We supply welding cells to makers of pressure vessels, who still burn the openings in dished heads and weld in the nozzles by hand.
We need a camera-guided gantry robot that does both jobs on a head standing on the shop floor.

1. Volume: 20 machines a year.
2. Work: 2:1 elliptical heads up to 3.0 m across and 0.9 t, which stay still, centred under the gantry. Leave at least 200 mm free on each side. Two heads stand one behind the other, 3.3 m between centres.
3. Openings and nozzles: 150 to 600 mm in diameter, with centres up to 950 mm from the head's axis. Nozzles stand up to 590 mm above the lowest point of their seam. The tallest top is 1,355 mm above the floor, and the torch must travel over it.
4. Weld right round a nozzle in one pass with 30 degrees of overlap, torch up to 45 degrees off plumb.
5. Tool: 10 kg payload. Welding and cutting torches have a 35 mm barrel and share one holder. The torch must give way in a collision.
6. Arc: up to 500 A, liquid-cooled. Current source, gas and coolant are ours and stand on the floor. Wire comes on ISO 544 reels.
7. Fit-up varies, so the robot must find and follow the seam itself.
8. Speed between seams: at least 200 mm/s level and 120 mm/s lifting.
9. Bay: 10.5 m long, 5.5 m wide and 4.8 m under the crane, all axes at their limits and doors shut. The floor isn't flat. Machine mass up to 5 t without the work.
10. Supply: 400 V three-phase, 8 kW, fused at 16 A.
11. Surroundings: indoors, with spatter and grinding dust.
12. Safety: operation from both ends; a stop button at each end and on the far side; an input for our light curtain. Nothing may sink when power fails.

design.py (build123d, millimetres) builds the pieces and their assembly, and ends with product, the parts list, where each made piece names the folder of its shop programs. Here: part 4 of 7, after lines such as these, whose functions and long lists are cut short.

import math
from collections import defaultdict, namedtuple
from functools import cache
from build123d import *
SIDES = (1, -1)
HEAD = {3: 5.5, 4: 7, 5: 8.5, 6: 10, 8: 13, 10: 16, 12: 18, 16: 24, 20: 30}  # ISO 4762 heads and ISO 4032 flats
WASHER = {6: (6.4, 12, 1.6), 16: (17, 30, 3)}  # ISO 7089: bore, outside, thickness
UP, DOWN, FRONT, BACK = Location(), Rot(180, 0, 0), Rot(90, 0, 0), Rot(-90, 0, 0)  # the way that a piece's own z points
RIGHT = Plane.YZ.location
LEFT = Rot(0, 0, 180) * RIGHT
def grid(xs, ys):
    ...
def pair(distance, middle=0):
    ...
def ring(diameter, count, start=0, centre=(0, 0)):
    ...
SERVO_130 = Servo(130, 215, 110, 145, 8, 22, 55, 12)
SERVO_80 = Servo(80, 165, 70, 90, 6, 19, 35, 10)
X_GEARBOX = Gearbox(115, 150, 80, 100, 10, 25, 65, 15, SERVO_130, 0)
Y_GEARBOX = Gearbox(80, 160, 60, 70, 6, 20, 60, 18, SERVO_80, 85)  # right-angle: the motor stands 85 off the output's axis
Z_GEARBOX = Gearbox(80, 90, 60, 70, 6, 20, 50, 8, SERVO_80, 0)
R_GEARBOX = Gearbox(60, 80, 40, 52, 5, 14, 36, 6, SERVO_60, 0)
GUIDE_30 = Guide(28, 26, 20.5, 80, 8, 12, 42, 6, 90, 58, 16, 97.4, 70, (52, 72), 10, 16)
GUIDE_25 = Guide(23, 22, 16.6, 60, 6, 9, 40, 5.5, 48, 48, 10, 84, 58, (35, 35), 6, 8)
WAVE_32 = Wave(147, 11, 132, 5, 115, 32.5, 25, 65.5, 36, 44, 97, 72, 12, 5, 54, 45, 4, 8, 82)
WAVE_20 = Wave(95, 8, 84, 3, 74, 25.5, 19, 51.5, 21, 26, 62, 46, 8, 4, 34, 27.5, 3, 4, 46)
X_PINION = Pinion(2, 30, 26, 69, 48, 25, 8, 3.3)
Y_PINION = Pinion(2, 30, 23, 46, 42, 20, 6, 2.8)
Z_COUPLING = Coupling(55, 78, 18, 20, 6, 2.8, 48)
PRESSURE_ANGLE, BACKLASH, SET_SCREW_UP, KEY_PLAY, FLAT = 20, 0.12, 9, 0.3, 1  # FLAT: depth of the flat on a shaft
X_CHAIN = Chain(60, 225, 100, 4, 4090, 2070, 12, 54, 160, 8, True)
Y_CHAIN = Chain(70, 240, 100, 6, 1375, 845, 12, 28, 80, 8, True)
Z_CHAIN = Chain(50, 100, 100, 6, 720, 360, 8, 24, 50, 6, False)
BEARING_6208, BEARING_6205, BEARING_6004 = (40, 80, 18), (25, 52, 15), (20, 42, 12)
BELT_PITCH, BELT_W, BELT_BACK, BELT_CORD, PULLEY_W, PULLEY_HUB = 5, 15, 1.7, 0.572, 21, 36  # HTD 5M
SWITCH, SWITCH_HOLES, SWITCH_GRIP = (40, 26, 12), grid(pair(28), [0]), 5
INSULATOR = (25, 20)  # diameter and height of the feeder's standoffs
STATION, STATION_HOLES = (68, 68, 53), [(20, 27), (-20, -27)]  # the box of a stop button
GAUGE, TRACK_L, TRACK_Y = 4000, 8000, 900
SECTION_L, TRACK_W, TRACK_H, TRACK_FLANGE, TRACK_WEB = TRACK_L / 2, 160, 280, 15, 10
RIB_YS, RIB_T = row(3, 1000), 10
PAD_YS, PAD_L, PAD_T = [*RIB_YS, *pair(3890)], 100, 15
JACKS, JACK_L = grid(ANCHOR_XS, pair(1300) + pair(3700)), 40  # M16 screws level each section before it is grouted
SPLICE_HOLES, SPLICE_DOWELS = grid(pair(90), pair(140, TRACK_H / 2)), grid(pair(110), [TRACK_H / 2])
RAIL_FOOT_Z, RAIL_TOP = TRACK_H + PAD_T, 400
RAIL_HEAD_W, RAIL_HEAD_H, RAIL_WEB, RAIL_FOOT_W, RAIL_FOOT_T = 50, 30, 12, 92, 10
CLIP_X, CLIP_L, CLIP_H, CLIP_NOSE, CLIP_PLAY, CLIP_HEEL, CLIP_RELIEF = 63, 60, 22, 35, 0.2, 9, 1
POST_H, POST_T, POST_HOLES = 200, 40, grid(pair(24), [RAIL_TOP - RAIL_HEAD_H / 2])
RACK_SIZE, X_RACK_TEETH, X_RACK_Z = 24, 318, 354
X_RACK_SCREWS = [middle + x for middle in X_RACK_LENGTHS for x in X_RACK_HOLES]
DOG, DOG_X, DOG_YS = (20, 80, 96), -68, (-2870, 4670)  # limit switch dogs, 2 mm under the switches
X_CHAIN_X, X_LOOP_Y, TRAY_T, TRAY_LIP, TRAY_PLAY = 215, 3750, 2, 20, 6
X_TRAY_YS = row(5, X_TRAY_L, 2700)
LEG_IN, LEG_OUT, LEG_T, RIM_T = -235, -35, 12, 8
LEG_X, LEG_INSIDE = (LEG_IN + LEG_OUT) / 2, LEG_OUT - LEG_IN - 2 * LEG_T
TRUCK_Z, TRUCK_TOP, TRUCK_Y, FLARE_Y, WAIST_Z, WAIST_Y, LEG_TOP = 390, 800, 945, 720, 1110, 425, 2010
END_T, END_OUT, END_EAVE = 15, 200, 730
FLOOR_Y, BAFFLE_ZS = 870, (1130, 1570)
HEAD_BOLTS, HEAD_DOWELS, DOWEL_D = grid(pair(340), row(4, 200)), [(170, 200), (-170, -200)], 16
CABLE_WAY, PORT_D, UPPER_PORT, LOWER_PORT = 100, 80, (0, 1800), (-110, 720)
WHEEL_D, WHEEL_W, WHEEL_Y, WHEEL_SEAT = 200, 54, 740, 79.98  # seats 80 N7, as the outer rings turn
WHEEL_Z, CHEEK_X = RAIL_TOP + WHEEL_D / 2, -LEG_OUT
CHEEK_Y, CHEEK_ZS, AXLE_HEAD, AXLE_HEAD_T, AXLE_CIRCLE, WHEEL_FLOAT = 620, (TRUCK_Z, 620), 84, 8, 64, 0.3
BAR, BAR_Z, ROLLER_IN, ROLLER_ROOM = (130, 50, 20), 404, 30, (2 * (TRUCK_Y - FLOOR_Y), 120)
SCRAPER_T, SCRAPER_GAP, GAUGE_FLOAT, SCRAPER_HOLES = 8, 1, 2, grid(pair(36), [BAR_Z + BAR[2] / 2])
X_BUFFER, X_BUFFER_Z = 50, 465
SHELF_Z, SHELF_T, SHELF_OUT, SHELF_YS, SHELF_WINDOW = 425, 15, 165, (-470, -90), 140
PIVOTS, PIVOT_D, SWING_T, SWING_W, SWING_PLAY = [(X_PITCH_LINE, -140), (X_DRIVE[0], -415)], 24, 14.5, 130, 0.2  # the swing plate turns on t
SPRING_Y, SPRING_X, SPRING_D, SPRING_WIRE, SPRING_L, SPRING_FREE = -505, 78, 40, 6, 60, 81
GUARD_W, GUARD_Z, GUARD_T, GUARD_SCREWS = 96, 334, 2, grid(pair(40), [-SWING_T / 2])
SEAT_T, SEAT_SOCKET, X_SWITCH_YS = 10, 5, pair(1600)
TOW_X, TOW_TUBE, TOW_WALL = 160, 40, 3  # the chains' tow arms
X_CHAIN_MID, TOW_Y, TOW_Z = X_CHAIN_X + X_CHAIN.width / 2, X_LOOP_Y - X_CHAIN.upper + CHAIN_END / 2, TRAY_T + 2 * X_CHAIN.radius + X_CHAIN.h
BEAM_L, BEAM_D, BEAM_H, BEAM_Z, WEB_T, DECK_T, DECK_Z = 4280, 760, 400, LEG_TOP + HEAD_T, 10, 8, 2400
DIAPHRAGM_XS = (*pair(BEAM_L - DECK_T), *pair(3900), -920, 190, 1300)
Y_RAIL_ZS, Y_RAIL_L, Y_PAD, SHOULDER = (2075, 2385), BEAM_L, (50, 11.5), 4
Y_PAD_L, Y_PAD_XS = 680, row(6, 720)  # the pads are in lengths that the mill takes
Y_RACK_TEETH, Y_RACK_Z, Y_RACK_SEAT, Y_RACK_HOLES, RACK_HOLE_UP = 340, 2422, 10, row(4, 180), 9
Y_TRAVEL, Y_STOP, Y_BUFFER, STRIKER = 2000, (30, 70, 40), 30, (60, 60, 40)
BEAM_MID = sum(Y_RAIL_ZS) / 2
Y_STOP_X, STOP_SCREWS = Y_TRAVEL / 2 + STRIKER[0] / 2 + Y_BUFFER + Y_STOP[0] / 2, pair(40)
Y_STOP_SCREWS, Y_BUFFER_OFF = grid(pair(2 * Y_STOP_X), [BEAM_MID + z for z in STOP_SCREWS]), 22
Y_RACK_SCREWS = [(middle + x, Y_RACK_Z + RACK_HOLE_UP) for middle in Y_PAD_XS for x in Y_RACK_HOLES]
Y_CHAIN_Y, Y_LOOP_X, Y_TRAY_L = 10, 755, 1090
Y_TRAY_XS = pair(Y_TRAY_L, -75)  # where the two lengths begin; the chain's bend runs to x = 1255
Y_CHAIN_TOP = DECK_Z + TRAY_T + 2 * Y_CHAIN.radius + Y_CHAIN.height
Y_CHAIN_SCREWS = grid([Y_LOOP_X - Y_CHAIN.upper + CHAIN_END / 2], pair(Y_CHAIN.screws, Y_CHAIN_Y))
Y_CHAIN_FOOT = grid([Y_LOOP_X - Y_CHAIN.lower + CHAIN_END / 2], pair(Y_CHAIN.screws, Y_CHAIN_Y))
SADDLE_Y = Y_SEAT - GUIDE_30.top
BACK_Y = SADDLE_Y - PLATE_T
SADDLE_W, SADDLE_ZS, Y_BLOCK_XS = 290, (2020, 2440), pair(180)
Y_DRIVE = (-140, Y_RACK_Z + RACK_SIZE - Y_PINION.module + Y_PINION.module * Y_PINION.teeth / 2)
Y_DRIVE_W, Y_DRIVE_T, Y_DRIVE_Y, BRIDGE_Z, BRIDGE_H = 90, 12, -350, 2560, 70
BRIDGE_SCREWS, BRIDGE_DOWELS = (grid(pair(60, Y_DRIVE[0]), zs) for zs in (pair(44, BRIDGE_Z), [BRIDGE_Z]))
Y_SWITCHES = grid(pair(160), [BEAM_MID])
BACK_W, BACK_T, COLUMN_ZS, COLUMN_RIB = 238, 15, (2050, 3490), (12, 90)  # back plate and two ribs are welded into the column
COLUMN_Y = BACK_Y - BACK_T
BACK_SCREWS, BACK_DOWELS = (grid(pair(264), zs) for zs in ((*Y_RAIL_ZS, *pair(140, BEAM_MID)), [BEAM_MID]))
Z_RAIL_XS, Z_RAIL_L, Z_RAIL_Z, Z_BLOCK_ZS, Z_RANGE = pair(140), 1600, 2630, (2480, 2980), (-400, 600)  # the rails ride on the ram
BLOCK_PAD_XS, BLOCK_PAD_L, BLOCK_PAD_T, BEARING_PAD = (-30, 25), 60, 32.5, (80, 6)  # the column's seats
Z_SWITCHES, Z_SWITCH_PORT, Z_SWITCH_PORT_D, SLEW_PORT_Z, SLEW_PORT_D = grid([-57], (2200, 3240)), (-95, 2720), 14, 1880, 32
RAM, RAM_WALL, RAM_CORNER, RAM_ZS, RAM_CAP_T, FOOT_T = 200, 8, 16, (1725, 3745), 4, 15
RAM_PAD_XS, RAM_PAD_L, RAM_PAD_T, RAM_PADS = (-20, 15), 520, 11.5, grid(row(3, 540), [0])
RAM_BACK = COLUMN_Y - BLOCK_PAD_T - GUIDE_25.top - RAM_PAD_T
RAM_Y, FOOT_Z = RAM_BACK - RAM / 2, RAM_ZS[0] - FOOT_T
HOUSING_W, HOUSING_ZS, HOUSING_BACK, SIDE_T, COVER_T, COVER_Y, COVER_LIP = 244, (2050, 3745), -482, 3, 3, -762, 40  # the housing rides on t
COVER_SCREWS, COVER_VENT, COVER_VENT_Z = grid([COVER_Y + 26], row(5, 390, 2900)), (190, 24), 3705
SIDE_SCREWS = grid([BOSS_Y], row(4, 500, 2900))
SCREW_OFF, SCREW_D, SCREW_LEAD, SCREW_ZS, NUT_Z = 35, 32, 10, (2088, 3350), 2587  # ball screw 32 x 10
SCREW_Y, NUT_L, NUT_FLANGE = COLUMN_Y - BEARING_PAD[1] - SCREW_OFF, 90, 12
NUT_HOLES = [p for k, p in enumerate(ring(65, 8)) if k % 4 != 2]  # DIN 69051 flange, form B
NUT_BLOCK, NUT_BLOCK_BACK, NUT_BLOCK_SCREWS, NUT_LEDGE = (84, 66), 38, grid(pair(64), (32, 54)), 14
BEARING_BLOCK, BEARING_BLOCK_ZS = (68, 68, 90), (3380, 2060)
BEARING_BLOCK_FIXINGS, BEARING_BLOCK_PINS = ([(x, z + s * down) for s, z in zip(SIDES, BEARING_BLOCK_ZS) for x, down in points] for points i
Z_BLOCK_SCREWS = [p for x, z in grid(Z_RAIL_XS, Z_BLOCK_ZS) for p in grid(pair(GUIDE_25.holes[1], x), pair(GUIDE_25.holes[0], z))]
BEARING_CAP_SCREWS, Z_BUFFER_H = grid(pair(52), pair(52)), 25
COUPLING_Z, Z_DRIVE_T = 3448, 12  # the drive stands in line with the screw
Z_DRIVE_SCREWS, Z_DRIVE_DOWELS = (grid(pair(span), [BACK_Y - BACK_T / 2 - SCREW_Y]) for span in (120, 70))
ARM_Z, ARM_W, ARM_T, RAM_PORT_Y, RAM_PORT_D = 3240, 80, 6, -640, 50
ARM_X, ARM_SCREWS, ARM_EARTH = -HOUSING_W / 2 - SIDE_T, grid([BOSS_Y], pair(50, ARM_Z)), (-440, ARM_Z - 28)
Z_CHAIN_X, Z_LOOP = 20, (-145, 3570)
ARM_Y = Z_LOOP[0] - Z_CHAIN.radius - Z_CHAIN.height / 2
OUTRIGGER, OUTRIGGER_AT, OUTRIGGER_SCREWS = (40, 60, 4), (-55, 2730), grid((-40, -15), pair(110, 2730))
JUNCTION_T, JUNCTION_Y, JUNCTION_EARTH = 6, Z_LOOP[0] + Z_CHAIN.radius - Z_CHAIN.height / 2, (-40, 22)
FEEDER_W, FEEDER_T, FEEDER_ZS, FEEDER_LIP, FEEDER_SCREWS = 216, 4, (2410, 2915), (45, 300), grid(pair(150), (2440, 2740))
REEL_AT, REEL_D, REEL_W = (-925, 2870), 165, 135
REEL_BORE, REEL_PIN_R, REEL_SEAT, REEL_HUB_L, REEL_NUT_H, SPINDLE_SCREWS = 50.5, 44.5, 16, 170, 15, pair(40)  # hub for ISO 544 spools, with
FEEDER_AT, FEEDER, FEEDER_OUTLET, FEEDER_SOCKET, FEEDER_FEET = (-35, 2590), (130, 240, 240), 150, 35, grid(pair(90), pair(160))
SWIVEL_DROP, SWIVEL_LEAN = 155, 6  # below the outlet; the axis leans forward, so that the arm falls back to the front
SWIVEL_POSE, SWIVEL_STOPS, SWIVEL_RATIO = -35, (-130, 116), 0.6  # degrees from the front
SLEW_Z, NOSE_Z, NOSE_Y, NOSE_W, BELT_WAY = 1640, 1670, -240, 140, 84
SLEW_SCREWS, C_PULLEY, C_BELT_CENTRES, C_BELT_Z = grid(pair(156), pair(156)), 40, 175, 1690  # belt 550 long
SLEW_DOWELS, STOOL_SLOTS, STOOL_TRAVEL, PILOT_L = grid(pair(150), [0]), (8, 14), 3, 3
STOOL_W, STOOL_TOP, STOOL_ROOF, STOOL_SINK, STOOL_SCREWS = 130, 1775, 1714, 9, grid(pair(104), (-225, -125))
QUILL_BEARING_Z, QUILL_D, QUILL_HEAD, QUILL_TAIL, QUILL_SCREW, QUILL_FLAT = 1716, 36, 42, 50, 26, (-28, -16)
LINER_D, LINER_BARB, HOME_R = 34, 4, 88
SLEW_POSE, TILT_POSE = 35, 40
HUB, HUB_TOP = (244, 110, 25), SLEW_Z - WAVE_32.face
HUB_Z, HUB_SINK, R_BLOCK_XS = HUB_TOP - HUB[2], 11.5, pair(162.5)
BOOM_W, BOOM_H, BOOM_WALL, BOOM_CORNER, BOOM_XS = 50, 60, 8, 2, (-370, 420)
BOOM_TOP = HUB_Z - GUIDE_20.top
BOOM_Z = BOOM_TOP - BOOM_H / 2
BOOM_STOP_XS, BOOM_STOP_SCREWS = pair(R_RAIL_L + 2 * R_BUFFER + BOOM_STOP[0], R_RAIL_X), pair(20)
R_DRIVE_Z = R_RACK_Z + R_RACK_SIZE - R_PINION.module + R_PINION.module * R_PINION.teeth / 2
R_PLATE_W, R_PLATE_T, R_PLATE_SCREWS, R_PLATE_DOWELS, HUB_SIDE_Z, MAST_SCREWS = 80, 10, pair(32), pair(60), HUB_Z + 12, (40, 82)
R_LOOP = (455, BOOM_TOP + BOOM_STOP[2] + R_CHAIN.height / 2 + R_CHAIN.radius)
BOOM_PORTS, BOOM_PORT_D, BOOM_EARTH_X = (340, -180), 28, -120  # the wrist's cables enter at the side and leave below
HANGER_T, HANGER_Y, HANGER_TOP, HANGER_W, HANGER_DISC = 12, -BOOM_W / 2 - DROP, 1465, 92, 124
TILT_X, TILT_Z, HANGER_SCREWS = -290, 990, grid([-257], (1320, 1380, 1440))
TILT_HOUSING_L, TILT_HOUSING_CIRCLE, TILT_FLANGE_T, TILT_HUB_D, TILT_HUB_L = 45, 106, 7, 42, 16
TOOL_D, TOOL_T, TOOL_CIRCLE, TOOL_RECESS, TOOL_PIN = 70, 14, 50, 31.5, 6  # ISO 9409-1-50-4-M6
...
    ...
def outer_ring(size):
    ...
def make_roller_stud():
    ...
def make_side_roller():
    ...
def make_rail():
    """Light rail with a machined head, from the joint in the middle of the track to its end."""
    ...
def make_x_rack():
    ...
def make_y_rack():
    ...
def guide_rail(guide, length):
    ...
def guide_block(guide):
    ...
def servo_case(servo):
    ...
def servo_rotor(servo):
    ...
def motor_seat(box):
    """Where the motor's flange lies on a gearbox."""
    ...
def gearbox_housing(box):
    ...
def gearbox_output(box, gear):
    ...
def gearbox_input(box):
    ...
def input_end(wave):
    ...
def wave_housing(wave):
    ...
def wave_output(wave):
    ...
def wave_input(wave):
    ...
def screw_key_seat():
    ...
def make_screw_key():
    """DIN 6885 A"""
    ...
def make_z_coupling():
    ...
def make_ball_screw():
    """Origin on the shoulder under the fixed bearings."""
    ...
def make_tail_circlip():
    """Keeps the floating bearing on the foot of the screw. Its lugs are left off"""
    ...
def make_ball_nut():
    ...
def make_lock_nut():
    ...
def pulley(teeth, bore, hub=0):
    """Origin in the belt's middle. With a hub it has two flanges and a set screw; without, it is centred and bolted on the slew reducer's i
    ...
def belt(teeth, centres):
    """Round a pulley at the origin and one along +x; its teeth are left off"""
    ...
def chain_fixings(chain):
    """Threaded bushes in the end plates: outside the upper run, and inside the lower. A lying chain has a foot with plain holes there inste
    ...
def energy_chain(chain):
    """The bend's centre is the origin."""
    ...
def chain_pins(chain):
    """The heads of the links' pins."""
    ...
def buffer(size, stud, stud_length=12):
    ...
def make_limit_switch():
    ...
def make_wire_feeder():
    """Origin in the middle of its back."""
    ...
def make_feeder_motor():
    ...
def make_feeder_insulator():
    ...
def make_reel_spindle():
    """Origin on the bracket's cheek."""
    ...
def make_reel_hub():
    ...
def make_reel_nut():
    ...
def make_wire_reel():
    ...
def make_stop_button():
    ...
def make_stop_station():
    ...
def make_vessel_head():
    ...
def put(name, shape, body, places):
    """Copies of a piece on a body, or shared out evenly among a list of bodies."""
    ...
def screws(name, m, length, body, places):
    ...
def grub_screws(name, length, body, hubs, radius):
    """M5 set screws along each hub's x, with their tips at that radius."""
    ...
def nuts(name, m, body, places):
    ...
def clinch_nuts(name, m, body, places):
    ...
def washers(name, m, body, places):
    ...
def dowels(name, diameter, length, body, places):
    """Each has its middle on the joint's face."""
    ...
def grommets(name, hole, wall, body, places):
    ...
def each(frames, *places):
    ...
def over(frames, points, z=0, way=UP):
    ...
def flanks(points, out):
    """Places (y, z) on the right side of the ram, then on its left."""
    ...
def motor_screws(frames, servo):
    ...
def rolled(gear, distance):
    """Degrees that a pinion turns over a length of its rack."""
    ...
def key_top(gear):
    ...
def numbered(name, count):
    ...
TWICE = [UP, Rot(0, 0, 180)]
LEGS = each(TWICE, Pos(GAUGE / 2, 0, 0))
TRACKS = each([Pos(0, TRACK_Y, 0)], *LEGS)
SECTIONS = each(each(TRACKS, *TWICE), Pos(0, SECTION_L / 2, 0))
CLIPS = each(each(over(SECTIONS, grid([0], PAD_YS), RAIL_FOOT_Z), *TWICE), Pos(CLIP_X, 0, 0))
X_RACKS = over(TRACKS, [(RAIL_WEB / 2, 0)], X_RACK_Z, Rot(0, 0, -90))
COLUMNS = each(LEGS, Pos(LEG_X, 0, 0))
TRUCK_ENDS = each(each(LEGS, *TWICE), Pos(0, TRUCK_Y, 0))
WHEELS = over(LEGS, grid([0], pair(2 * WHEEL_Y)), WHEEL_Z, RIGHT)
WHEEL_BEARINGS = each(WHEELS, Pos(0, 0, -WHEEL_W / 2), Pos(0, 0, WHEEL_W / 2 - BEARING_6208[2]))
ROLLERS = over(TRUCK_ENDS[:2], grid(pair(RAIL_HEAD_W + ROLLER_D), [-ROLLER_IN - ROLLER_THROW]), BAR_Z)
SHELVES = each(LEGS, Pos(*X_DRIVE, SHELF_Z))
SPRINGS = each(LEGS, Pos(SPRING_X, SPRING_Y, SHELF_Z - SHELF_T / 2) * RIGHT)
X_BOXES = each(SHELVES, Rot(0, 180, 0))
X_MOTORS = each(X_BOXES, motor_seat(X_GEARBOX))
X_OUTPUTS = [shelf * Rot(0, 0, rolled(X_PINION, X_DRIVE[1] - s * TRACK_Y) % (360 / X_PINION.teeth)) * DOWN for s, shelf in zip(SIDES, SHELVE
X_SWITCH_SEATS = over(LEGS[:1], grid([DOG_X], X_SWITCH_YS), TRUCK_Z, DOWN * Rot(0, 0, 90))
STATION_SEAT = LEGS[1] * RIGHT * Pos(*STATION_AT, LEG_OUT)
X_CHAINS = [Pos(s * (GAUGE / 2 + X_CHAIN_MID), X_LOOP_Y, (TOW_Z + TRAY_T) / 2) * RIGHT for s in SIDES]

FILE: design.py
TOWS = [Pos(s * (GAUGE / 2 + TOW_X + TOW_TUBE / 2), TRUCK_Y + END_T, TOW_Z + JUNCTION_T + TOW_TUBE / 2) for s in SIDES]
TOW_PLATES = each(each([Pos(0, TOW_Y, TOW_Z)], *LEGS), Pos(X_CHAIN_MID, 0, 0))
BEAM_FACE, SADDLE_BACK, SADDLE_FACE, Z_FACE = (Pos(0, y, 0) * FRONT for y in (-BEAM_D / 2, SADDLE_Y, BACK_Y, COLUMN_Y))
Y_RAILS = over([BEAM_FACE], grid([0], Y_RAIL_ZS), Y_PAD[1])
Y_STOPS = each(each([BEAM_FACE * Pos(0, BEAM_MID)], *TWICE), Pos(Y_STOP_X, 0, 0))
Y_BOX = Pos(Y_DRIVE[0], Y_DRIVE_Y, Y_DRIVE[1]) * FRONT
Y_MOTOR, Y_OUTPUT = Y_BOX * motor_seat(Y_GEARBOX), Y_BOX * Rot(0, 0, (-90 - rolled(Y_PINION, Y_DRIVE[0])) % (360 / Y_PINION.teeth))
Y_SWITCH_SEATS = over([SADDLE_BACK], Y_SWITCHES, 0, DOWN * Rot(0, 0, 90))
Y_CHAIN_AT = Pos(Y_LOOP_X, Y_CHAIN_Y, (Y_CHAIN_TOP + DECK_Z + TRAY_T) / 2) * FRONT
RAM_FACE = Pos(0, RAM_BACK, 0) * TWICE[1] * FRONT
Z_RAILS = each(each([RAM_FACE * Pos(0, Z_RAIL_Z)], *TWICE), Pos(Z_RAIL_XS[1], 0, RAM_PAD_T) * Rot(0, 0, -90))
Z_SWITCH_SEATS = over([Z_FACE], Z_SWITCHES, 0, Rot(0, 0, 90))
SCREW_AXIS, KEY_AXIS = Pos(0, SCREW_Y, 0), Pos(0, SCREW_Y, 0) * Rot(0, 0, 90)
Z_BOX = SCREW_AXIS * Pos(0, 0, COLUMN_ZS[1] + Z_DRIVE_T) * Rot(0, 180, 0)
Z_MOTOR, BALL_SCREW = Z_BOX * motor_seat(Z_GEARBOX), KEY_AXIS * Pos(0, 0, SCREW_ZS[1])
THRUST_BEARINGS = [SCREW_AXIS * Pos(0, 0, SCREW_ZS[1] + k * BEARING_6205[2]) for k in range(2)]
PULLEY_SCREW = Pos(0, 0, PULLEY_W / 2 + 5)
Z_CHAIN_AT = Pos(Z_CHAIN_X, *Z_LOOP) * RIGHT * Rot(0, 0, 90)
FEEDER_SEAT, REEL_AXIS = Pos(FEEDER_AT[0], COVER_Y - FEEDER_T - INSULATOR[1], FEEDER_AT[1]) * FRONT, Pos(FEEDER_W / 2 - FEEDER_T, *REEL_AT) * LEFT
OUTLET = FEEDER_SEAT * Pos(0, -FEEDER[1] / 2 - FEEDER_SOCKET, FEEDER_OUTLET) * BACK
SWIVEL = OUTLET * Rot(SWIVEL_LEAN, 0, 0) * Pos(0, 0, -SWIVEL_DROP)
LEAD_ARM = SWIVEL * Rot(0, 0, SWIVEL_POSE - 90)
RAM_AXIS, C_AXIS = Pos(0, RAM_Y, 0), Pos(0, RAM_Y - C_BELT_CENTRES, 0) * Rot(0, 0, 90)
C_SEAT, C_MOTOR, QUILL = RAM_AXIS * Pos(0, 0, SLEW_Z) * DOWN, C_AXIS * Pos(0, 0, STOOL_TOP) * Rot(0, 180, 0), C_AXIS * Pos(0, 0, QUILL_BEARING_Z + BEARING_6004[2])
HOME_SEAT = RAM_AXIS * Pos(0, HOME_R, SLEW_Z) * DOWN
WRIST = RAM_AXIS * Rot(0, 0, SLEW_POSE)
R_PLATE = WRIST * Pos(0, -HUB[1] / 2, R_DRIVE_Z) * FRONT
R_BOX = WRIST * Pos(0, -HUB[1] / 2 - R_PLATE_T, R_DRIVE_Z) * BACK * Rot(0, 0, -90)
R_MOTOR, R_CHAIN_AT = R_BOX * motor_seat(R_GEARBOX), WRIST * Pos(R_LOOP[0], 0, R_LOOP[1]) * FRONT
BOOM_STOPS = [WRIST * Pos(x, 0, BOOM_TOP) * turn for x, turn in zip(BOOM_STOP_XS, TWICE)]
BOOM_END, VALVE = WRIST * Pos(BOOM_XS[0], 0, BOOM_Z) * LEFT, WRIST * Pos(VALVE_X, 0, BOOM_TOP - BOOM_H) * DOWN
EYE = BOOM_END * Pos(0, 0, END_CAP_L - END_CAP_CUP + GUIDE_EYE)
RELIEF = EYE * Pos(0, GUIDE_D / 2 + EYE_FLANGE[1]) * BACK
BONDS = [Pos(*JUNCTION_EARTH, Y_CHAIN_TOP + JUNCTION_T), Pos(ARM_X - ARM_T, *ARM_EARTH) * LEFT, WRIST * Pos(BOOM_EARTH_X, 0, BOOM_TOP - BOOM_H) * DOWN]
HANGER, A_SEAT = (WRIST * Pos(TILT_X, HANGER_Y, TILT_Z) * way for way in (FRONT, BACK))
A_MOTOR, A_HUB = HANGER * Pos(0, 0, HANGER_T + TILT_HOUSING_L) * Rot(0, 180, 0), HANGER * Pos(0, 0, input_end(WAVE_20))
BARREL = HANGER * Pos(0, SENSOR_Z - TILT_Z, HANGER_T) * Rot(0, 0, SENSOR_LEAN)
SENSOR_AT = BARREL * Pos(0, 0, BARREL_L) * sensor_seat()
TORCH = WRIST * Pos(TILT_X, 0, TILT_Z) * Rot(0, -TILT_POSE, 0)
TOOL = TORCH * Pos(0, HANGER_Y + WAVE_20.face, 0) * BACK
BREAKAWAY = TOOL * Pos(0, 0, TOOL_T)
CABINET = LEGS[0]
PANEL = CABINET * Pos(PANEL_X + PANEL_T, 0, 0) * RIGHT
BOARD_SEAT, CABINET_FLOOR = PANEL * Pos(*BOARD_AT, STANDOFF_H), CABINET * Pos(0, 0, CABINET_ZS[0] + SKIN_T)
ISOLATOR = CABINET * Pos(MAIN_SWITCH_AT[0], CABINET_L / 2, MAIN_SWITCH_AT[1]) * BACK
DOORS = each([CABINET * Pos(CABINET_D, 0, CABINET_Z) * RIGHT], *TWICE)
HINGES = [CABINET * Pos(CABINET_D + HINGE_D / 2, s * (DOOR_YS[1] + HINGE_D / 2), CABINET_Z + z) for s in SIDES for z in HINGE_ZS]
LATCHES = each(DOORS, Pos(LATCH_Y, 0, DOOR_D))
CONSOLES = each(each([CABINET * Pos(CONSOLE_X, 0, 0)], *TWICE), Pos(0, -CABINET_L / 2, 0))
CONSOLE_FIXINGS = [CABINET * Pos(x, 0, z) * way * Pos(0, 0, CABINET_L / 2) for way in (FRONT, BACK) for x, z in CONSOLE_BOLTS]
DESKS, SCREENS, HATCHES = each(CONSOLES, DESK * Pos(0, 0, WALL_T)), each(CONSOLES, Pos(0, SCREEN_Y, SCREEN_Z) * FRONT), each(CONSOLES, Pos(0, DESK_Y, HATCH_Z) * FRONT)
PANEL_STUDS, DOOR_STUDS, CONSOLE_STUDS = over([PANEL], PANEL_EARTHS, -PANEL_T), each(DOORS, Pos(DOOR_EARTH, 0, DOOR_D) * DOWN), each(CONSOLES, Pos(0, CONSOLE_EARTH, CONSOLE_ZS[0]))
FLOOR_STUDS = [CABINET_FLOOR * Pos(*FLOOR_EARTHS[0], -SKIN_T), CABINET_FLOOR * Pos(*FLOOR_EARTHS[1]) * DOWN]
CONSOLE_NUTS = [place for faces in zip(SCREENS, HATCHES) for face, points in zip(faces, (BEZEL_SCREWS, HATCH_SCREWS)) for place in over([face], points, -SKIN_T, DOWN)]
WHEEL_BODIES, ROLLER_BODIES, DOOR_BODIES, LATCH_BODIES = numbered("wheel", 4), numbered("side roller", 4), numbered("door", 2), numbered("latch", 2)
X_PINION_BODIES, X_ROTOR_BODIES = numbered("X pinion", 2), numbered("X rotor", 2)

if __name__ == "__main__":
    assembly = Compound(children=[
        *put("Track sole", make_track_sole(), "track", SECTIONS),  # Track sole
        *put("Track web", make_track_web(), "track", each(SECTIONS, Pos(0, 0, TRACK_FLANGE))),  # Track web
        *put("Track flange", make_track_flange(), "track", each(SECTIONS, Pos(0, 0, TRACK_H - TRACK_FLANGE))),  # Track flange
        *put("Track rib", make_track_rib(), "track", over(each(SECTIONS, *TWICE), [(TRACK_WEB / 2, y + RIB_T / 2) for y in RIB_YS], TRACK_FLANGE, FRONT)),  # Track rib
        *put("Track end", make_track_end(), "track", each(SECTIONS, Pos(0, SECTION_L / 2, 0) * FRONT)),  # Track end
        *put("Splice plate", make_splice_plate(), "track", each(SECTIONS, Pos(0, TRACK_FLANGE - SECTION_L / 2, 0) * FRONT)),  # Splice plate
        *screws("Splice bolt", 16, 50, "track", over(each(TRACKS, FRONT), SPLICE_HOLES, TRACK_FLANGE)),  # Splice bolt
        *nuts("Splice nut", 16, "track", over(each(TRACKS, FRONT), SPLICE_HOLES, -TRACK_FLANGE, DOWN)),  # Splice nut
        *dowels("Splice dowel", 12, 30, "track", over(each(TRACKS, FRONT), SPLICE_DOWELS)),  # Splice dowel
        *put("Jack screw", hex_bolt(16, JACK_L, 10), "track", over(SECTIONS, JACKS, JACK_L)),  # Jack screw
        *put("Rail pad", make_rail_pad(), "track", over(SECTIONS, grid([0], PAD_YS), TRACK_H)),  # Rail pad
        *put("Limit dog", make_limit_dog(), "track", over(LEGS[:1], grid([DOG_X], DOG_YS), TRACK_H)),  # Limit dog
        *put("Rail", make_rail(), "track", each(SECTIONS, Pos(0, -SECTION_L / 2, RAIL_FOOT_Z))),  # Rail
        *dowels("Rail dowel", 10, 40, "track", over(each(TRACKS, FRONT), POST_HOLES)),  # Rail dowel
        *put("Rail clip", make_rail_clip(), "track", CLIPS),  # Rail clip
        *screws("Clip screw", 12, 35, "track", each(CLIPS, Pos(0, 0, CLIP_H))),  # Clip screw
        *put("X rack", make_x_rack(), "track", X_RACKS),  # X rack
        *screws("X rack screw", 8, 25, "track", over(X_RACKS, grid(X_RACK_SCREWS, [-RAIL_WEB]), 0, FRONT)),  # X rack screw
        *put("Stop post", make_stop_post(), "track", each(SECTIONS, Pos(0, SECTION_L / 2 + POST_T, RAIL_FOOT_Z) * FRONT)),  # Stop post
        *screws("Stop post screw", 10, 55, "track", over(each(SECTIONS, FRONT), POST_HOLES, -SECTION_L / 2 - POST_T, DOWN)),  # Stop post screw
        *put("Floor tray", make_floor_tray(), "track", over([UP], grid(pair(GAUGE + 2 * X_CHAIN_MID), X_TRAY_YS[1:]), 0, FRONT)),  # Floor tray
        *put("Vessel head", make_vessel_head(), "track", [Pos(*WORK_AT)]),  # Vessel head
        *put("Leg inner side", make_leg_inner_side(), "portal", each(LEGS, Pos(LEG_IN, 0, TRUCK_Z) * RIGHT)),  # Leg inner side
        *put("Leg outer side", make_leg_outer_side(), "portal", each(LEGS, Pos(LEG_OUT - LEG_T, 0, TRUCK_Z) * RIGHT)),  # Leg outer side
        *put("Leg rim", make_leg_rim(), "portal", each(each(COLUMNS, *TWICE), Pos(0, WAIST_Y, WAIST_Z) * RIGHT)),  # Leg rim
        *put("Leg floor", make_leg_floor(), "portal", each(COLUMNS, Pos(0, 0, TRUCK_Z))),  # Leg floor
        *put("Leg baffle", make_leg_baffle(), "portal", each(COLUMNS, *[Pos(0, 0, z) for z in BAFFLE_ZS])),  # Leg baffle
        *put("Leg head", make_leg_head(), "portal", each(COLUMNS, Pos(0, 0, LEG_TOP))),  # Leg head
        *put("Head gusset", make_gusset(), "portal", over(each(COLUMNS, *TWICE), grid([LEG_OUT - LEG_X], pair(2 * WAIST_Y - LEG_T)), LEG_TOP, FRONT)),  # Head gusset
        *put("Truck end", make_truck_end(), "portal", over(LEGS, [(0, -TRUCK_Y), (0, TRUCK_Y + END_T)], TRUCK_Z, FRONT)),  # Truck end
        *put("Wheel cheek", make_wheel_cheek(), "portal", each(each(each(LEGS, Pos(CHEEK_X + LEG_T / 2, 0, WHEEL_Z)), RIGHT, LEFT), Pos(WHEEL_Y, 0, 0))),  # Wheel cheek
        *put("Wheel hood", make_wheel_hood(), "portal", over(LEGS, grid([LEG_T / 2], pair(TRUCK_Y + CHEEK_Y)), CHEEK_ZS[1])),  # Wheel hood
        *put("Wheel", make_wheel(), WHEEL_BODIES, WHEELS),  # Wheel
        *put("Wheel bearing outer", outer_ring(BEARING_6208), WHEEL_BODIES, WHEEL_BEARINGS),  # Wheel bearing outer
        *put("Wheel bearing inner", inner_ring(BEARING_6208), "portal", WHEEL_BEARINGS),  # Wheel bearing inner

        *put("Bearing spacer", make_bearing_spacer(), "portal", each(WHEELS, Pos(0, 0, BEARING_6208[2] - WHEEL_W / 2))),  # Bearing spacer
        *put("Wheel spacer", make_wheel_spacer(), "portal", each(each(WHEELS, UP, DOWN), Pos(0, 0, WHEEL_W / 2))),  # Wheel spacer
        *put("Axle", make_axle(), "portal", each(WHEELS, Pos(0, 0, CHEEK_X + LEG_T))),  # Axle
        *screws("Axle screw", 8, 20, "portal", over(WHEELS, ring(AXLE_CIRCLE, 4, 45), CHEEK_X + LEG_T + AXLE_HEAD_T)),  # Axle screw
        *put("Roller bar", make_roller_bar(), "portal", each(TRUCK_ENDS, Pos(0, 0, BAR_Z))),  # Roller bar
        *put("Roller stud", make_roller_stud(), "portal", ROLLERS),  # Roller stud
        *put("Side roller", make_side_roller(), ROLLER_BODIES, ROLLERS),  # Side roller
        *washers("Roller washer", 16, "portal", each(ROLLERS, Pos(0, 0, BAR[2]))),  # Roller washer
        *put("Roller nut", hex_nut(16, HEAD[16], 8), "portal", each(ROLLERS, Pos(0, 0, BAR[2] + WASHER[16][2]))),  # Roller nut
        *put("Rail scraper", make_rail_scraper(), "portal", over(LEGS, [(0, -TRUCK_Y - END_T), (0, TRUCK_Y + END_T + SCRAPER_T)], RAIL_TOP, FRONT)),  # Rail scraper
        *screws("Scraper screw", 8, 35, "portal", over(each(TRUCK_ENDS, FRONT), SCRAPER_HOLES, -END_T - SCRAPER_T, DOWN)),  # Scraper screw
        *put("X buffer", buffer(X_BUFFER, 10), "portal", each(TRUCK_ENDS, Pos(0, END_T, X_BUFFER_Z) * BACK)),  # X buffer
        *put("X limit switch", make_limit_switch(), "portal", X_SWITCH_SEATS),  # X limit switch
        *screws("X switch screw", 4, 12, "portal", over(X_SWITCH_SEATS, SWITCH_HOLES, SWITCH_GRIP)),  # X switch screw
        *put("Drive shelf", make_drive_shelf(), "portal", SHELVES),  # Drive shelf
        *put("Shelf gusset", make_gusset(), "portal", over(LEGS, grid([LEG_OUT], (SHELF_YS[0] + LEG_T / 2, SHELF_YS[1] - LEG_T / 2)), SHELF_Z + SHELF_T, BACK)),  # Shelf gusset
        *put("Spring lug", make_spring_lug(), "portal", each(SPRINGS, Pos(0, 0, SHELF_OUT - SPRING_X))),  # Spring lug
        *put("Swing plate", make_swing_plate(), "portal", each(SHELVES, Pos(0, 0, -SWING_T))),  # Swing plate
        *put("Pivot bush", make_pivot_bush(), "portal", over(LEGS, PIVOTS, SHELF_Z)),  # Pivot bush
        *screws("Pivot screw", 12, 35, "portal", over(LEGS, PIVOTS, SHELF_Z + SHELF_T)),  # Pivot screw
        *put("Mesh spring", make_mesh_spring(), "portal", SPRINGS),  # Mesh spring
        *put("Spring seat", make_spring_seat(), "portal", each(SPRINGS, Pos(0, 0, SPRING_L))),  # Spring seat
        *put("Preload screw", hex_bolt(10, 50, 6.4), "portal", each(SPRINGS, Pos(0, 0, SPRING_L + SEAT_T - SEAT_SOCKET + 50))),  # Preload screw
        *nuts("Preload nut", 10, "portal", each(SPRINGS, Pos(0, 0, SHELF_OUT + SHELF_T - SPRING_X))),  # Preload nut
        *put("X gearbox", gearbox_housing(X_GEARBOX), "portal", X_BOXES),  # X gearbox
        *put("X gearbox output", gearbox_output(X_GEARBOX, X_PINION), X_PINION_BODIES, X_OUTPUTS),  # X gearbox output
        *put("X gearbox input", gearbox_input(X_GEARBOX), X_ROTOR_BODIES, X_MOTORS),  # X gearbox input
        *screws("X gearbox screw", 10, 25, "portal", over(X_BOXES, ring(X_GEARBOX.circle, 4, 45), SWING_T - 7)),  # X gearbox screw
        *put("X motor", servo_case(SERVO_130), "portal", X_MOTORS),  # X motor
        *put("X motor rotor", servo_rotor(SERVO_130), X_ROTOR_BODIES, X_MOTORS),  # X motor rotor
        *screws("X motor screw", 8, 25, "portal", motor_screws(X_MOTORS, SERVO_130)),  # X motor screw
        *put("X pinion", make_x_pinion(), X_PINION_BODIES, each(X_OUTPUTS, Pos(0, 0, X_GEARBOX.collar))),  # X pinion
        *grub_screws("X pinion screw", 8, X_PINION_BODIES, each(X_OUTPUTS, Pos(0, 0, X_GEARBOX.collar + SET_SCREW_UP)), key_top(X_PINION)),  # X pinion screw
        *put("Pinion guard", make_pinion_guard(), "portal", SHELVES),  # Pinion guard
        *screws("Guard screw", 5, 10, "portal", over(each(SHELVES, RIGHT), GUARD_SCREWS, SWING_W / 2 + GUARD_T)),  # Guard screw
        *grommets("Leg grommet", PORT_D, LEG_T, "portal", over(each(LEGS, RIGHT), [LOWER_PORT], LEG_OUT)),  # Leg grommet
        *put("Stop station", make_stop_station(), "portal", [STATION_SEAT]),  # Stop station
        *put("Station button", make_stop_button(), "portal", [STATION_SEAT * Pos(0, 0, STATION[2])]),  # Station button
        *screws("Station screw", 4, 12, "portal", over([STATION_SEAT], STATION_HOLES, EAR_T)),  # Station screw
        *put("Tow post", make_tow_post(), "portal", each(TOWS, Pos(0, TOW_TUBE / 2, TOW_TUBE / 2))),  # Tow post
        *put("Tow arm", make_tow_arm(), "portal", each(TOWS, BACK)),  # Tow arm
        *put("Tow plate", make_tow_plate(), "portal", TOW_PLATES),  # Tow plate
        *put("X chain", energy_chain(X_CHAIN), "portal", X_CHAINS),  # X chain
        *put("X chain pins", chain_pins(X_CHAIN), "portal", X_CHAINS),  # X chain pins
        *screws("X chain screw", 8, 14, "portal", over(TOW_PLATES, grid(pair(X_CHAIN.screws), [0]), JUNCTION_T)),  # X chain screw
        *put("Beam floor", make_beam_floor(), "portal", each(TWICE, Pos(0, 0, BEAM_Z))),  # Beam floor
        *put("Beam front web", make_beam_front_web(), "portal", [BEAM_FACE * Pos(0, BEAM_Z, -WEB_T)]),  # Beam front web
        *put("Beam rear web", make_beam_rear_web(), "portal", [BEAM_FACE * Pos(0, BEAM_Z, -BEAM_D)]),  # Beam rear web
        *put("Beam diaphragm", make_beam_diaphragm(), "portal", over([UP], grid(DIAPHRAGM_XS, [0]), (DECK_Z - DECK_T + BEAM_Z + WEB_T) / 2, RIGHT)),  # Beam diaphragm
        *put("Beam deck", make_beam_deck(), "portal", each(TWICE, Pos(0, 0, DECK_Z - DECK_T))),  # Beam deck
        *put("Beam cap", make_beam_cap(), "portal", [Pos(0, (BEAM_D - WEB_T) / 2, BEAM_Z + BEAM_H)]),  # Beam cap
        *put("Nut bar", make_nut_bar(), "portal", over(COLUMNS, [(x, 0) for x, _ in HEAD_DOWELS], BEAM_Z + WEB_T)),  # Nut bar
        *screws("Beam bolt", 20, 65, "portal", over(COLUMNS, HEAD_BOLTS, LEG_TOP, DOWN)),  # Beam bolt
        *put("Beam dowel", make_beam_dowel(), "portal", over(COLUMNS, HEAD_DOWELS, LEG_TOP)),  # Beam dowel
        *put("Guide pad", make_guide_pad(), "portal", over([BEAM_FACE], grid(Y_PAD_XS, Y_RAIL_ZS[:1]))),  # Guide pad
        *put("Upper guide pad", make_upper_guide_pad(), "portal", over([BEAM_FACE], grid(Y_PAD_XS, Y_RAIL_ZS[1:]))),  # Upper guide pad
        *put("Y rail", guide_rail(GUIDE_30, Y_RAIL_L), "portal", Y_RAILS),  # Y rail
        *screws("Y rail screw", 8, 25, "portal", over(Y_RAILS, grid(rail_holes(GUIDE_30, Y_RAIL_L), [0]), GUIDE_30.height - GUIDE_30.sink)),  # Y rail screw
        *put("Y rack", make_y_rack(), "portal", over([BEAM_FACE], [(0, Y_RACK_Z)], Y_RACK_SEAT + RACK_SIZE / 2)),  # Y rack
        *screws("Y rack screw", 6, 25, "portal", over([BEAM_FACE], Y_RACK_SCREWS, Y_RACK_SEAT + RACK_SIZE - 8)),  # Y rack screw
        *put("Y stop", make_y_stop(), "portal", Y_STOPS),  # Y stop
        *screws("Y stop screw", 8, 40, "portal", over([BEAM_FACE], Y_STOP_SCREWS, Y_STOP[2] - 10)),  # Y stop screw
        *put("Y buffer", buffer(Y_BUFFER, 8), "portal", each(Y_STOPS, Pos(-Y_STOP[0] / 2, 0, Y_BUFFER_OFF) * LEFT)),  # Y buffer
        *put("Beam tray", make_beam_tray(), "portal", over([UP], grid(Y_TRAY_XS, [Y_CHAIN_Y]), DECK_Z, RIGHT)),  # Beam tray
        *put("Tray weld nut", hex_nut(8, 14, 6.5), "portal", over([UP], Y_CHAIN_FOOT, DECK_Z, DOWN)),  # Tray weld nut
        *put("Y block", guide_block(GUIDE_30), "carriage", over(Y_RAILS, grid(Y_BLOCK_XS, [0]))),  # Y block
        *put("Saddle", make_saddle(), "carriage", [SADDLE_BACK * Pos(0, BEAM_MID)]),  # Saddle
        *screws("Saddle screw", 10, 20, "carriage", over([SADDLE_FACE], block_holes(GUIDE_30, grid(Y_BLOCK_XS, Y_RAIL_ZS)), -11)),  # Saddle screw
        *put("Striker", make_striker(), "carriage", [SADDLE_BACK * Pos(0, BEAM_MID) * DOWN]),  # Striker
        *screws("Striker screw", 8, 45, "carriage", over([SADDLE_BACK * Pos(0, BEAM_MID) * DOWN], grid([0], STOP_SCREWS), STRIKER[2] - 10)),  # Striker screw
        *put("Y limit switch", make_limit_switch(), "carriage", Y_SWITCH_SEATS),  # Y limit switch
        *screws("Y switch screw", 4, 12, "carriage", over(Y_SWITCH_SEATS, SWITCH_HOLES, SWITCH_GRIP)),  # Y switch screw
        *put("Y drive bridge", make_y_drive_bridge(), "carriage", [Pos(Y_DRIVE[0], SADDLE_Y, BRIDGE_Z) * BACK]),  # Y drive bridge
        *put("Y drive plate", make_y_drive_plate(), "carriage", [Y_BOX]),  # Y drive plate
        *screws("Bridge screw", 10, 90, "carriage", over([SADDLE_FACE], BRIDGE_SCREWS, -11)),  # Bridge screw
        *dowels("Bridge dowel", 12, 24, "carriage", on(SADDLE_BACK, BRIDGE_DOWELS) + over([FRONT], BRIDGE_DOWELS, Y_DRIVE_T - Y_DRIVE_Y, DOWN)),  # Bridge dowel
        *put("Y gearbox", gearbox_housing(Y_GEARBOX), "carriage", [Y_BOX]),  # Y gearbox
        *put("Y gearbox output", gearbox_output(Y_GEARBOX, Y_PINION), "Y pinion", [Y_OUTPUT]),  # Y gearbox output
        *put("Y gearbox input", gearbox_input(Y_GEARBOX), "Y rotor", [Y_MOTOR]),  # Y gearbox input
        *screws("Y gearbox screw", 6, 20, "carriage", over([Y_BOX], ring(Y_GEARBOX.circle, 4, 45), Y_DRIVE_T)),  # Y gearbox screw
        *put("Y motor", servo_case(SERVO_80), "carriage", [Y_MOTOR]),  # Y motor
        *put("Y motor rotor", servo_rotor(SERVO_80), "Y rotor", [Y_MOTOR]),  # Y motor rotor
        *screws("Y motor screw", 6, 20, "carriage", motor_screws([Y_MOTOR], SERVO_80)),  # Y motor screw
        *put("Y pinion", make_y_pinion(), "Y pinion", [Y_OUTPUT * Pos(0, 0, Y_GEARBOX.collar)]),  # Y pinion
        *grub_screws("Y pinion screw", 8, "Y pinion", [Y_OUTPUT * Pos(0, 0, Y_GEARBOX.collar + SET_SCREW_UP)], key_top(Y_PINION)),  # Y pinion screw
        *put("Back plate", make_back_plate(), "carriage", [SADDLE_FACE * Pos(0, COLUMN_ZS[0])]),  # Back plate
        *put("Column rib", make_column_rib(), "carriage", on(Z_FACE, grid(pair(BACK_W - COLUMN_RIB[0]), COLUMN_ZS[:1]))),  # Column rib
        *put("Master block pad", make_master_block_pad(), "carriage", on(Z_FACE, grid(Z_RAIL_XS[:1], Z_BLOCK_ZS))),  # Master block pad
        *put("Block pad", make_block_pad(), "carriage", over([Z_FACE], grid(Z_RAIL_XS[1:], Z_BLOCK_ZS), 0, TWICE[1])),  # Block pad
        *put("Bearing pad", make_bearing_pad(), "carriage", [Z_FACE * Pos(0, z) * turn for z, turn in zip(BEARING_BLOCK_ZS, TWICE)]),  # Bearing pad
        *screws("Back plate screw", 10, 30, "carriage", on(Z_FACE, BACK_SCREWS)),  # Back plate screw
        *dowels("Back plate dowel", 12, 30, "carriage", on(SADDLE_FACE, BACK_DOWELS)),  # Back plate dowel
        *put("Z block", guide_block(GUIDE_25), "carriage", over([RAM_FACE], grid(Z_RAIL_XS, Z_BLOCK_ZS), RAM_PAD_T, Rot(0, 0, 90))),  # Z block
        *screws("Z block screw", 6, 55, "carriage", over([SADDLE_FACE], Z_BLOCK_SCREWS, 0, DOWN)),  # Z block screw
        *put("Z limit switch", make_limit_switch(), "carriage", Z_SWITCH_SEATS),  # Z limit switch
        *screws("Z switch screw", 4, 12, "carriage", over(Z_SWITCH_SEATS, SWITCH_HOLES, SWITCH_GRIP)),  # Z switch screw
        *grommets("Switch grommet", Z_SWITCH_PORT_D, BACK_T, "carriage", on(Z_FACE, [Z_SWITCH_PORT])),  # Switch grommet
        *put("Bearing block", make_bearing_block(), "carriage", [SCREW_AXIS * Pos(0, 0, z) * way for z, way in zip(BEARING_BLOCK_ZS, (UP, Rot(0, 180, 0)))]),  # Bearing block
        *screws("Bearing block screw", 8, 35, "carriage", over([SADDLE_FACE], BEARING_BLOCK_FIXINGS, 0, DOWN)),  # Bearing block screw
        *dowels("Bearing block dowel", 10, 30, "carriage", over([Z_FACE], BEARING_BLOCK_PINS, BEARING_PAD[1], DOWN)),  # Bearing block dowel
        *put("Bearing cap", make_bearing_cap(), "carriage", [SCREW_AXIS * Pos(0, 0, BEARING_BLOCK_ZS[0])]),  # Bearing cap
        *screws("Bearing cap screw", 5, 16, "carriage", over([SCREW_AXIS], BEARING_CAP_SCREWS, BEARING_BLOCK_ZS[0] + JUNCTION_T)),  # Bearing cap screw
        *put("Thrust bearing outer", outer_ring(BEARING_6205), "carriage", THRUST_BEARINGS),  # Thrust bearing outer
        *put("Thrust bearing inner", inner_ring(BEARING_6205), "Z screw", THRUST_BEARINGS),  # Thrust bearing inner
        *put("Tail bearing outer", outer_ring(BEARING_6205), "carriage", [SCREW_AXIS * Pos(0, 0, SCREW_ZS[0]) * DOWN]),  # Tail bearing outer
        *put("Tail bearing inner", inner_ring(BEARING_6205), "Z screw", [SCREW_AXIS * Pos(0, 0, SCREW_ZS[0]) * DOWN]),  # Tail bearing inner
        *put("Tail circlip", make_tail_circlip(), "Z screw", [SCREW_AXIS * Pos(0, 0, SCREW_ZS[0] - BEARING_6205[2]) * DOWN]),  # Tail circlip
        *put("Z buffer", sleeve(50, SCREW_D + 6, Z_BUFFER_H), "carriage", [SCREW_AXIS * Pos(0, 0, z) * way * Pos(0, 0, BEARING_BLOCK[2]) for z, way in zip(BEARING_BLOCK_ZS, (DOWN, UP))]),  # Z buffer
        *put("Ball screw", make_ball_screw(), "Z screw", [BALL_SCREW]),  # Ball screw
        *put("Lock nut", make_lock_nut(), "Z screw", [SCREW_AXIS * Pos(0, 0, BEARING_BLOCK_ZS[0])]),  # Lock nut
        *put("Screw key", make_screw_key(), "Z screw", [BALL_SCREW * screw_key_seat()]),  # Screw key
        *put("Z coupling", make_z_coupling(), "Z screw", [KEY_AXIS * Pos(0, 0, COUPLING_Z)]),  # Z coupling
        *grub_screws("Z coupling screw", 12, "Z screw", [KEY_AXIS * Pos(0, 0, z) for z in pair(Z_COUPLING.screws, COUPLING_Z)], key_top(Z_COUPLING)),  # Z coupling screw
        *put("Z drive plate", make_z_drive_plate(), "carriage", [SCREW_AXIS * Pos(0, 0, COLUMN_ZS[1])]),  # Z drive plate
        *screws("Z drive screw", 8, 25, "carriage", over([SCREW_AXIS], Z_DRIVE_SCREWS, COLUMN_ZS[1] + Z_DRIVE_T)),  # Z drive screw
        *dowels("Z drive dowel", 6, 24, "carriage", over([SCREW_AXIS], Z_DRIVE_DOWELS, COLUMN_ZS[1])),  # Z drive dowel
        *put("Z gearbox", gearbox_housing(Z_GEARBOX), "carriage", [Z_BOX]),  # Z gearbox
        *put("Z gearbox output", gearbox_output(Z_GEARBOX, Z_COUPLING), "Z screw", [Z_BOX * Rot(0, 0, 90)]),  # Z gearbox output
        *put("Z gearbox input", gearbox_input(Z_GEARBOX), "Z rotor", [Z_MOTOR]),  # Z gearbox input
        *screws("Z gearbox screw", 6, 20, "carriage", over([Z_BOX], ring(Z_GEARBOX.circle, 4, 45), Z_DRIVE_T)),  # Z gearbox screw
        *put("Z motor", servo_case(SERVO_80), "carriage", [Z_MOTOR]),  # Z motor
        *put("Z motor rotor", servo_rotor(SERVO_80), "Z rotor", [Z_MOTOR]),  # Z motor rotor
        *screws("Z motor screw", 6, 20, "carriage", motor_screws([Z_MOTOR], SERVO_80)),  # Z motor screw
        *put("Outrigger foot", make_outrigger_foot(), "carriage", [SADDLE_FACE * Pos(0, OUTRIGGER_AT[1], -RIM_T)]),  # Outrigger foot
        *put("Outrigger", make_outrigger(), "carriage", [SADDLE_FACE * Pos(*OUTRIGGER_AT, -RIM_T) * DOWN]),  # Outrigger
        *screws("Outrigger screw", 8, 20, "carriage", over([SADDLE_FACE], OUTRIGGER_SCREWS, -RIM_T, DOWN)),  # Outrigger screw
        *put("Chain junction", make_chain_junction(), "carriage", [Pos(0, JUNCTION_Y, Y_CHAIN_TOP)]),  # Chain junction
        *put("Y chain", energy_chain(Y_CHAIN), "carriage", [Y_CHAIN_AT]),  # Y chain
        *put("Y chain pins", chain_pins(Y_CHAIN), "carriage", [Y_CHAIN_AT]),  # Y chain pins
        *screws("Y chain screw", 8, 14, "carriage", over([UP], Y_CHAIN_SCREWS, Y_CHAIN_TOP + JUNCTION_T)),  # Y chain screw
        *put("Z chain", energy_chain(Z_CHAIN), "carriage", [Z_CHAIN_AT]),  # Z chain
        *put("Z chain pins", chain_pins(Z_CHAIN), "carriage", [Z_CHAIN_AT]),  # Z chain pins
        *screws("Z chain screw", 6, 12, "carriage", each(each([Z_CHAIN_AT], *chain_fixings(Z_CHAIN)[2:]), Pos(0, 0, JUNCTION_T))),  # Z chain screw
        *put("Ram tube", make_ram_tube(), "ram", [RAM_AXIS * Pos(0, 0, RAM_ZS[0])]),  # Ram tube
        *put("Ram cap", make_ram_cap(), "ram", [RAM_AXIS * Pos(0, 0, RAM_ZS[1])]),  # Ram cap
        *put("Ram foot", make_ram_foot(), "ram", [RAM_AXIS * Pos(0, 0, FOOT_Z)]),  # Ram foot
        *put("Ram pad", make_ram_pad(), "ram", over(Z_RAILS, RAM_PADS, -RAM_PAD_T)),  # Ram pad
        *put("Nut pad", make_nut_pad(), "ram", [Pos(0, RAM_BACK, NUT_Z) * BACK]),  # Nut pad
        *put("Housing boss", make_housing_boss(), "ram", flanks(SIDE_SCREWS, RAM / 2) + over([RIGHT], ARM_SCREWS, -RAM / 2, DOWN)),  # Housing boss
        *put("Z rail", guide_rail(GUIDE_25, Z_RAIL_L), "ram", Z_RAILS),  # Z rail
        *screws("Z rail screw", 6, 20, "ram", over(Z_RAILS, grid(rail_holes(GUIDE_25, Z_RAIL_L), [0]), GUIDE_25.height - GUIDE_25.sink)),  # Z rail screw
        *put("Ball nut", make_ball_nut(), "ram", [SCREW_AXIS * Pos(0, 0, NUT_Z)]),  # Ball nut
        *put("Nut block", make_nut_block(), "ram", [SCREW_AXIS * Pos(0, 0, NUT_Z)]),  # Nut block
        *screws("Ball nut screw", 8, 25, "ram", over([SCREW_AXIS], NUT_HOLES, NUT_Z - NUT_FLANGE, DOWN)),  # Ball nut screw
        *screws("Nut block screw", 8, 70, "ram", [SCREW_AXIS * Pos(x, NUT_BLOCK_BACK - 9, NUT_Z + z) * BACK for x, z in NUT_BLOCK_SCREWS]),  # Nut block screw
        *put("Housing side", make_housing_side(), "ram", [Pos(HOUSING_W / 2, HOUSING_BACK, HOUSING_ZS[0]) * RIGHT]),  # Housing side
        *put("Housing left side", make_housing_left_side(), "ram", [Pos(ARM_X, HOUSING_BACK, HOUSING_ZS[0]) * RIGHT]),  # Housing left side
        *screws("Housing side screw", 8, 16, "ram", flanks(SIDE_SCREWS, HOUSING_W / 2 + SIDE_T)),  # Housing side screw
        *put("Housing cover", make_housing_cover(), "ram", [Pos(0, COVER_Y, HOUSING_ZS[0])]),  # Housing cover
        *clinch_nuts("Cover nut", 6, "ram", over([Pos(0, COVER_Y, 0) * FRONT], FEEDER_SCREWS, -COVER_T, DOWN)),  # Cover nut
        *screws("Cover screw", 4, 8, "ram", flanks(COVER_SCREWS, HOUSING_W / 2 + SIDE_T + COVER_T)),  # Cover screw
        *put("Feeder bracket", make_feeder_bracket(), "ram", [Pos(0, COVER_Y, FEEDER_ZS[0])]),  # Feeder bracket
        *screws("Feeder bracket screw", 6, 12, "ram", over([Pos(0, COVER_Y, 0) * FRONT], FEEDER_SCREWS, FEEDER_T)),  # Feeder bracket screw

        *put("Wire feeder", make_wire_feeder(), "ram", [FEEDER_SEAT]),  # Wire feeder
        *put("Wire feeder motor", make_feeder_motor(), "ram", [FEEDER_SEAT]),  # Wire feeder motor
        *put("Feeder insulator", make_feeder_insulator(), "ram", over([FEEDER_SEAT], FEEDER_FEET, -INSULATOR[1])),  # Feeder insulator
        *screws("Feeder screw", 6, 12, "ram", over([FEEDER_SEAT], FEEDER_FEET, -INSULATOR[1] - FEEDER_T, DOWN)),  # Feeder screw
        *put("Reel spindle", make_reel_spindle(), "ram", [REEL_AXIS]),  # Reel spindle
        *screws("Spindle screw", 8, 12, "ram", over([REEL_AXIS], grid([0], SPINDLE_SCREWS), -FEEDER_T, DOWN)),  # Spindle screw
        *put("Reel hub", make_reel_hub(), "reel", [REEL_AXIS]),  # Reel hub
        *put("Wire reel", make_wire_reel(), "reel", [REEL_AXIS * Pos(0, 0, REEL_SEAT)]),  # Wire reel
        *put("Reel nut", make_reel_nut(), "reel", [REEL_AXIS * Pos(0, 0, REEL_SEAT + REEL_W)]),  # Reel nut
        *put("Chain arm", make_chain_arm(), "ram", [Pos(ARM_X, ARM_Y, ARM_Z)]),  # Chain arm
        *screws("Chain arm screw", 8, 25, "ram", over([RIGHT], ARM_SCREWS, ARM_X - ARM_T, DOWN)),  # Chain arm screw
        *screws("Bonding screw", 6, 10, ["carriage", "ram", "boom"], BONDS),  # Bonding screw
        *put("Cable liner", make_cable_liner(), "ram", [RAM_AXIS * Pos(0, 0, RAM_ZS[0])]),  # Cable liner
        *grommets("Ram grommet", RAM_PORT_D, RAM_WALL, "ram", [Pos(-RAM / 2, RAM_PORT_Y, ARM_Z) * LEFT]),  # Ram grommet
        *grommets("Housing grommet", RAM_PORT_D, SIDE_T, "ram", [Pos(ARM_X, RAM_PORT_Y, ARM_Z) * LEFT]),  # Housing grommet
        *grommets("Slew grommet", SLEW_PORT_D, RAM_WALL, "ram", [RAM_AXIS * Pos(-RAM / 2, 0, SLEW_PORT_Z) * LEFT]),  # Slew grommet
        *put("Slew housing", make_slew_housing(), "ram", [RAM_AXIS * Pos(0, 0, SLEW_Z)]),  # Slew housing
        *screws("Slew housing screw", 8, 70, "ram", over([C_SEAT], SLEW_SCREWS, -13)),  # Slew housing screw
        *dowels("Slew dowel", 10, 24, "ram", over([RAM_AXIS], SLEW_DOWELS, FOOT_Z)),  # Slew dowel
        *put("C reducer", wave_housing(WAVE_32), "ram", [C_SEAT]),  # C reducer
        *put("C reducer output", wave_output(WAVE_32), "hub", [WRIST * Pos(0, 0, SLEW_Z) * DOWN]),  # C reducer output
        *put("C reducer input", wave_input(WAVE_32), "C input", [C_SEAT * Rot(0, 0, 30)]),  # C reducer input
        *screws("C reducer screw", 5, 20, "ram", over([C_SEAT], ring(WAVE_32.circle, 12), WAVE_32.flange)),  # C reducer screw
        *put("C input pulley", pulley(C_PULLEY, WAVE_32.bore), "C input", [RAM_AXIS * Pos(0, 0, C_BELT_Z)]),  # C input pulley
        *screws("C input screw", 4, 25, "C input", over([RAM_AXIS], ring(WAVE_32.in_circle, 6, 30), C_BELT_Z + PULLEY_W / 2)),  # C input screw
        *put("C belt", belt((C_PULLEY, C_PULLEY), C_BELT_CENTRES), "ram", [C_AXIS * Pos(0, 0, C_BELT_Z)]),  # C belt
        *put("Motor stool", make_motor_stool(), "ram", [RAM_AXIS * Pos(0, -C_BELT_CENTRES, STOOL_TOP)]),  # Motor stool
        *washers("Stool washer", 6, "ram", over([RAM_AXIS], STOOL_SCREWS, SLEW_Z + STOOL_SINK, DOWN)),  # Stool washer
        *screws("Stool screw", 6, 35, "ram", over([RAM_AXIS], STOOL_SCREWS, SLEW_Z + STOOL_SINK - WASHER[6][2], DOWN)),  # Stool screw
        *put("C motor", servo_case(SERVO_80), "ram", [C_MOTOR]),  # C motor
        *put("C motor rotor", servo_rotor(SERVO_80), "C rotor", [C_MOTOR * Rot(0, 0, 180)]),  # C motor rotor
        *screws("C motor screw", 6, 20, "ram", motor_screws([C_MOTOR], SERVO_80)),  # C motor screw
        *put("Quill", make_quill(), "C rotor", [QUILL]),  # Quill
        *grub_screws("Quill screw", 8, "C rotor", [QUILL * Pos(0, 0, QUILL_SCREW)], SERVO_80.shaft / 2 - FLAT),  # Quill screw
        *put("Quill bearing outer", outer_ring(BEARING_6004), "ram", [QUILL * DOWN]),  # Quill bearing outer
        *put("Quill bearing inner", inner_ring(BEARING_6004), "C rotor", [QUILL * DOWN]),  # Quill bearing inner
        *put("C motor pulley", pulley(C_PULLEY, BEARING_6004[0], PULLEY_HUB), "C rotor", [C_AXIS * Pos(0, 0, C_BELT_Z)]),  # C motor pulley
        *grub_screws("C pulley screw", 8, "C rotor", [C_AXIS * Pos(0, 0, C_BELT_Z) * PULLEY_SCREW], BEARING_6004[0] / 2 - FLAT),  # C pulley screw
        *put("Home switch", make_limit_switch(), "ram", [HOME_SEAT]),  # Home switch
        *screws("Home switch screw", 4, 12, "ram", over([HOME_SEAT], SWITCH_HOLES, SWITCH_GRIP)),  # Home switch screw
        *put("Hub", make_hub(), "hub", [WRIST * Pos(0, 0, HUB_Z)]),  # Hub
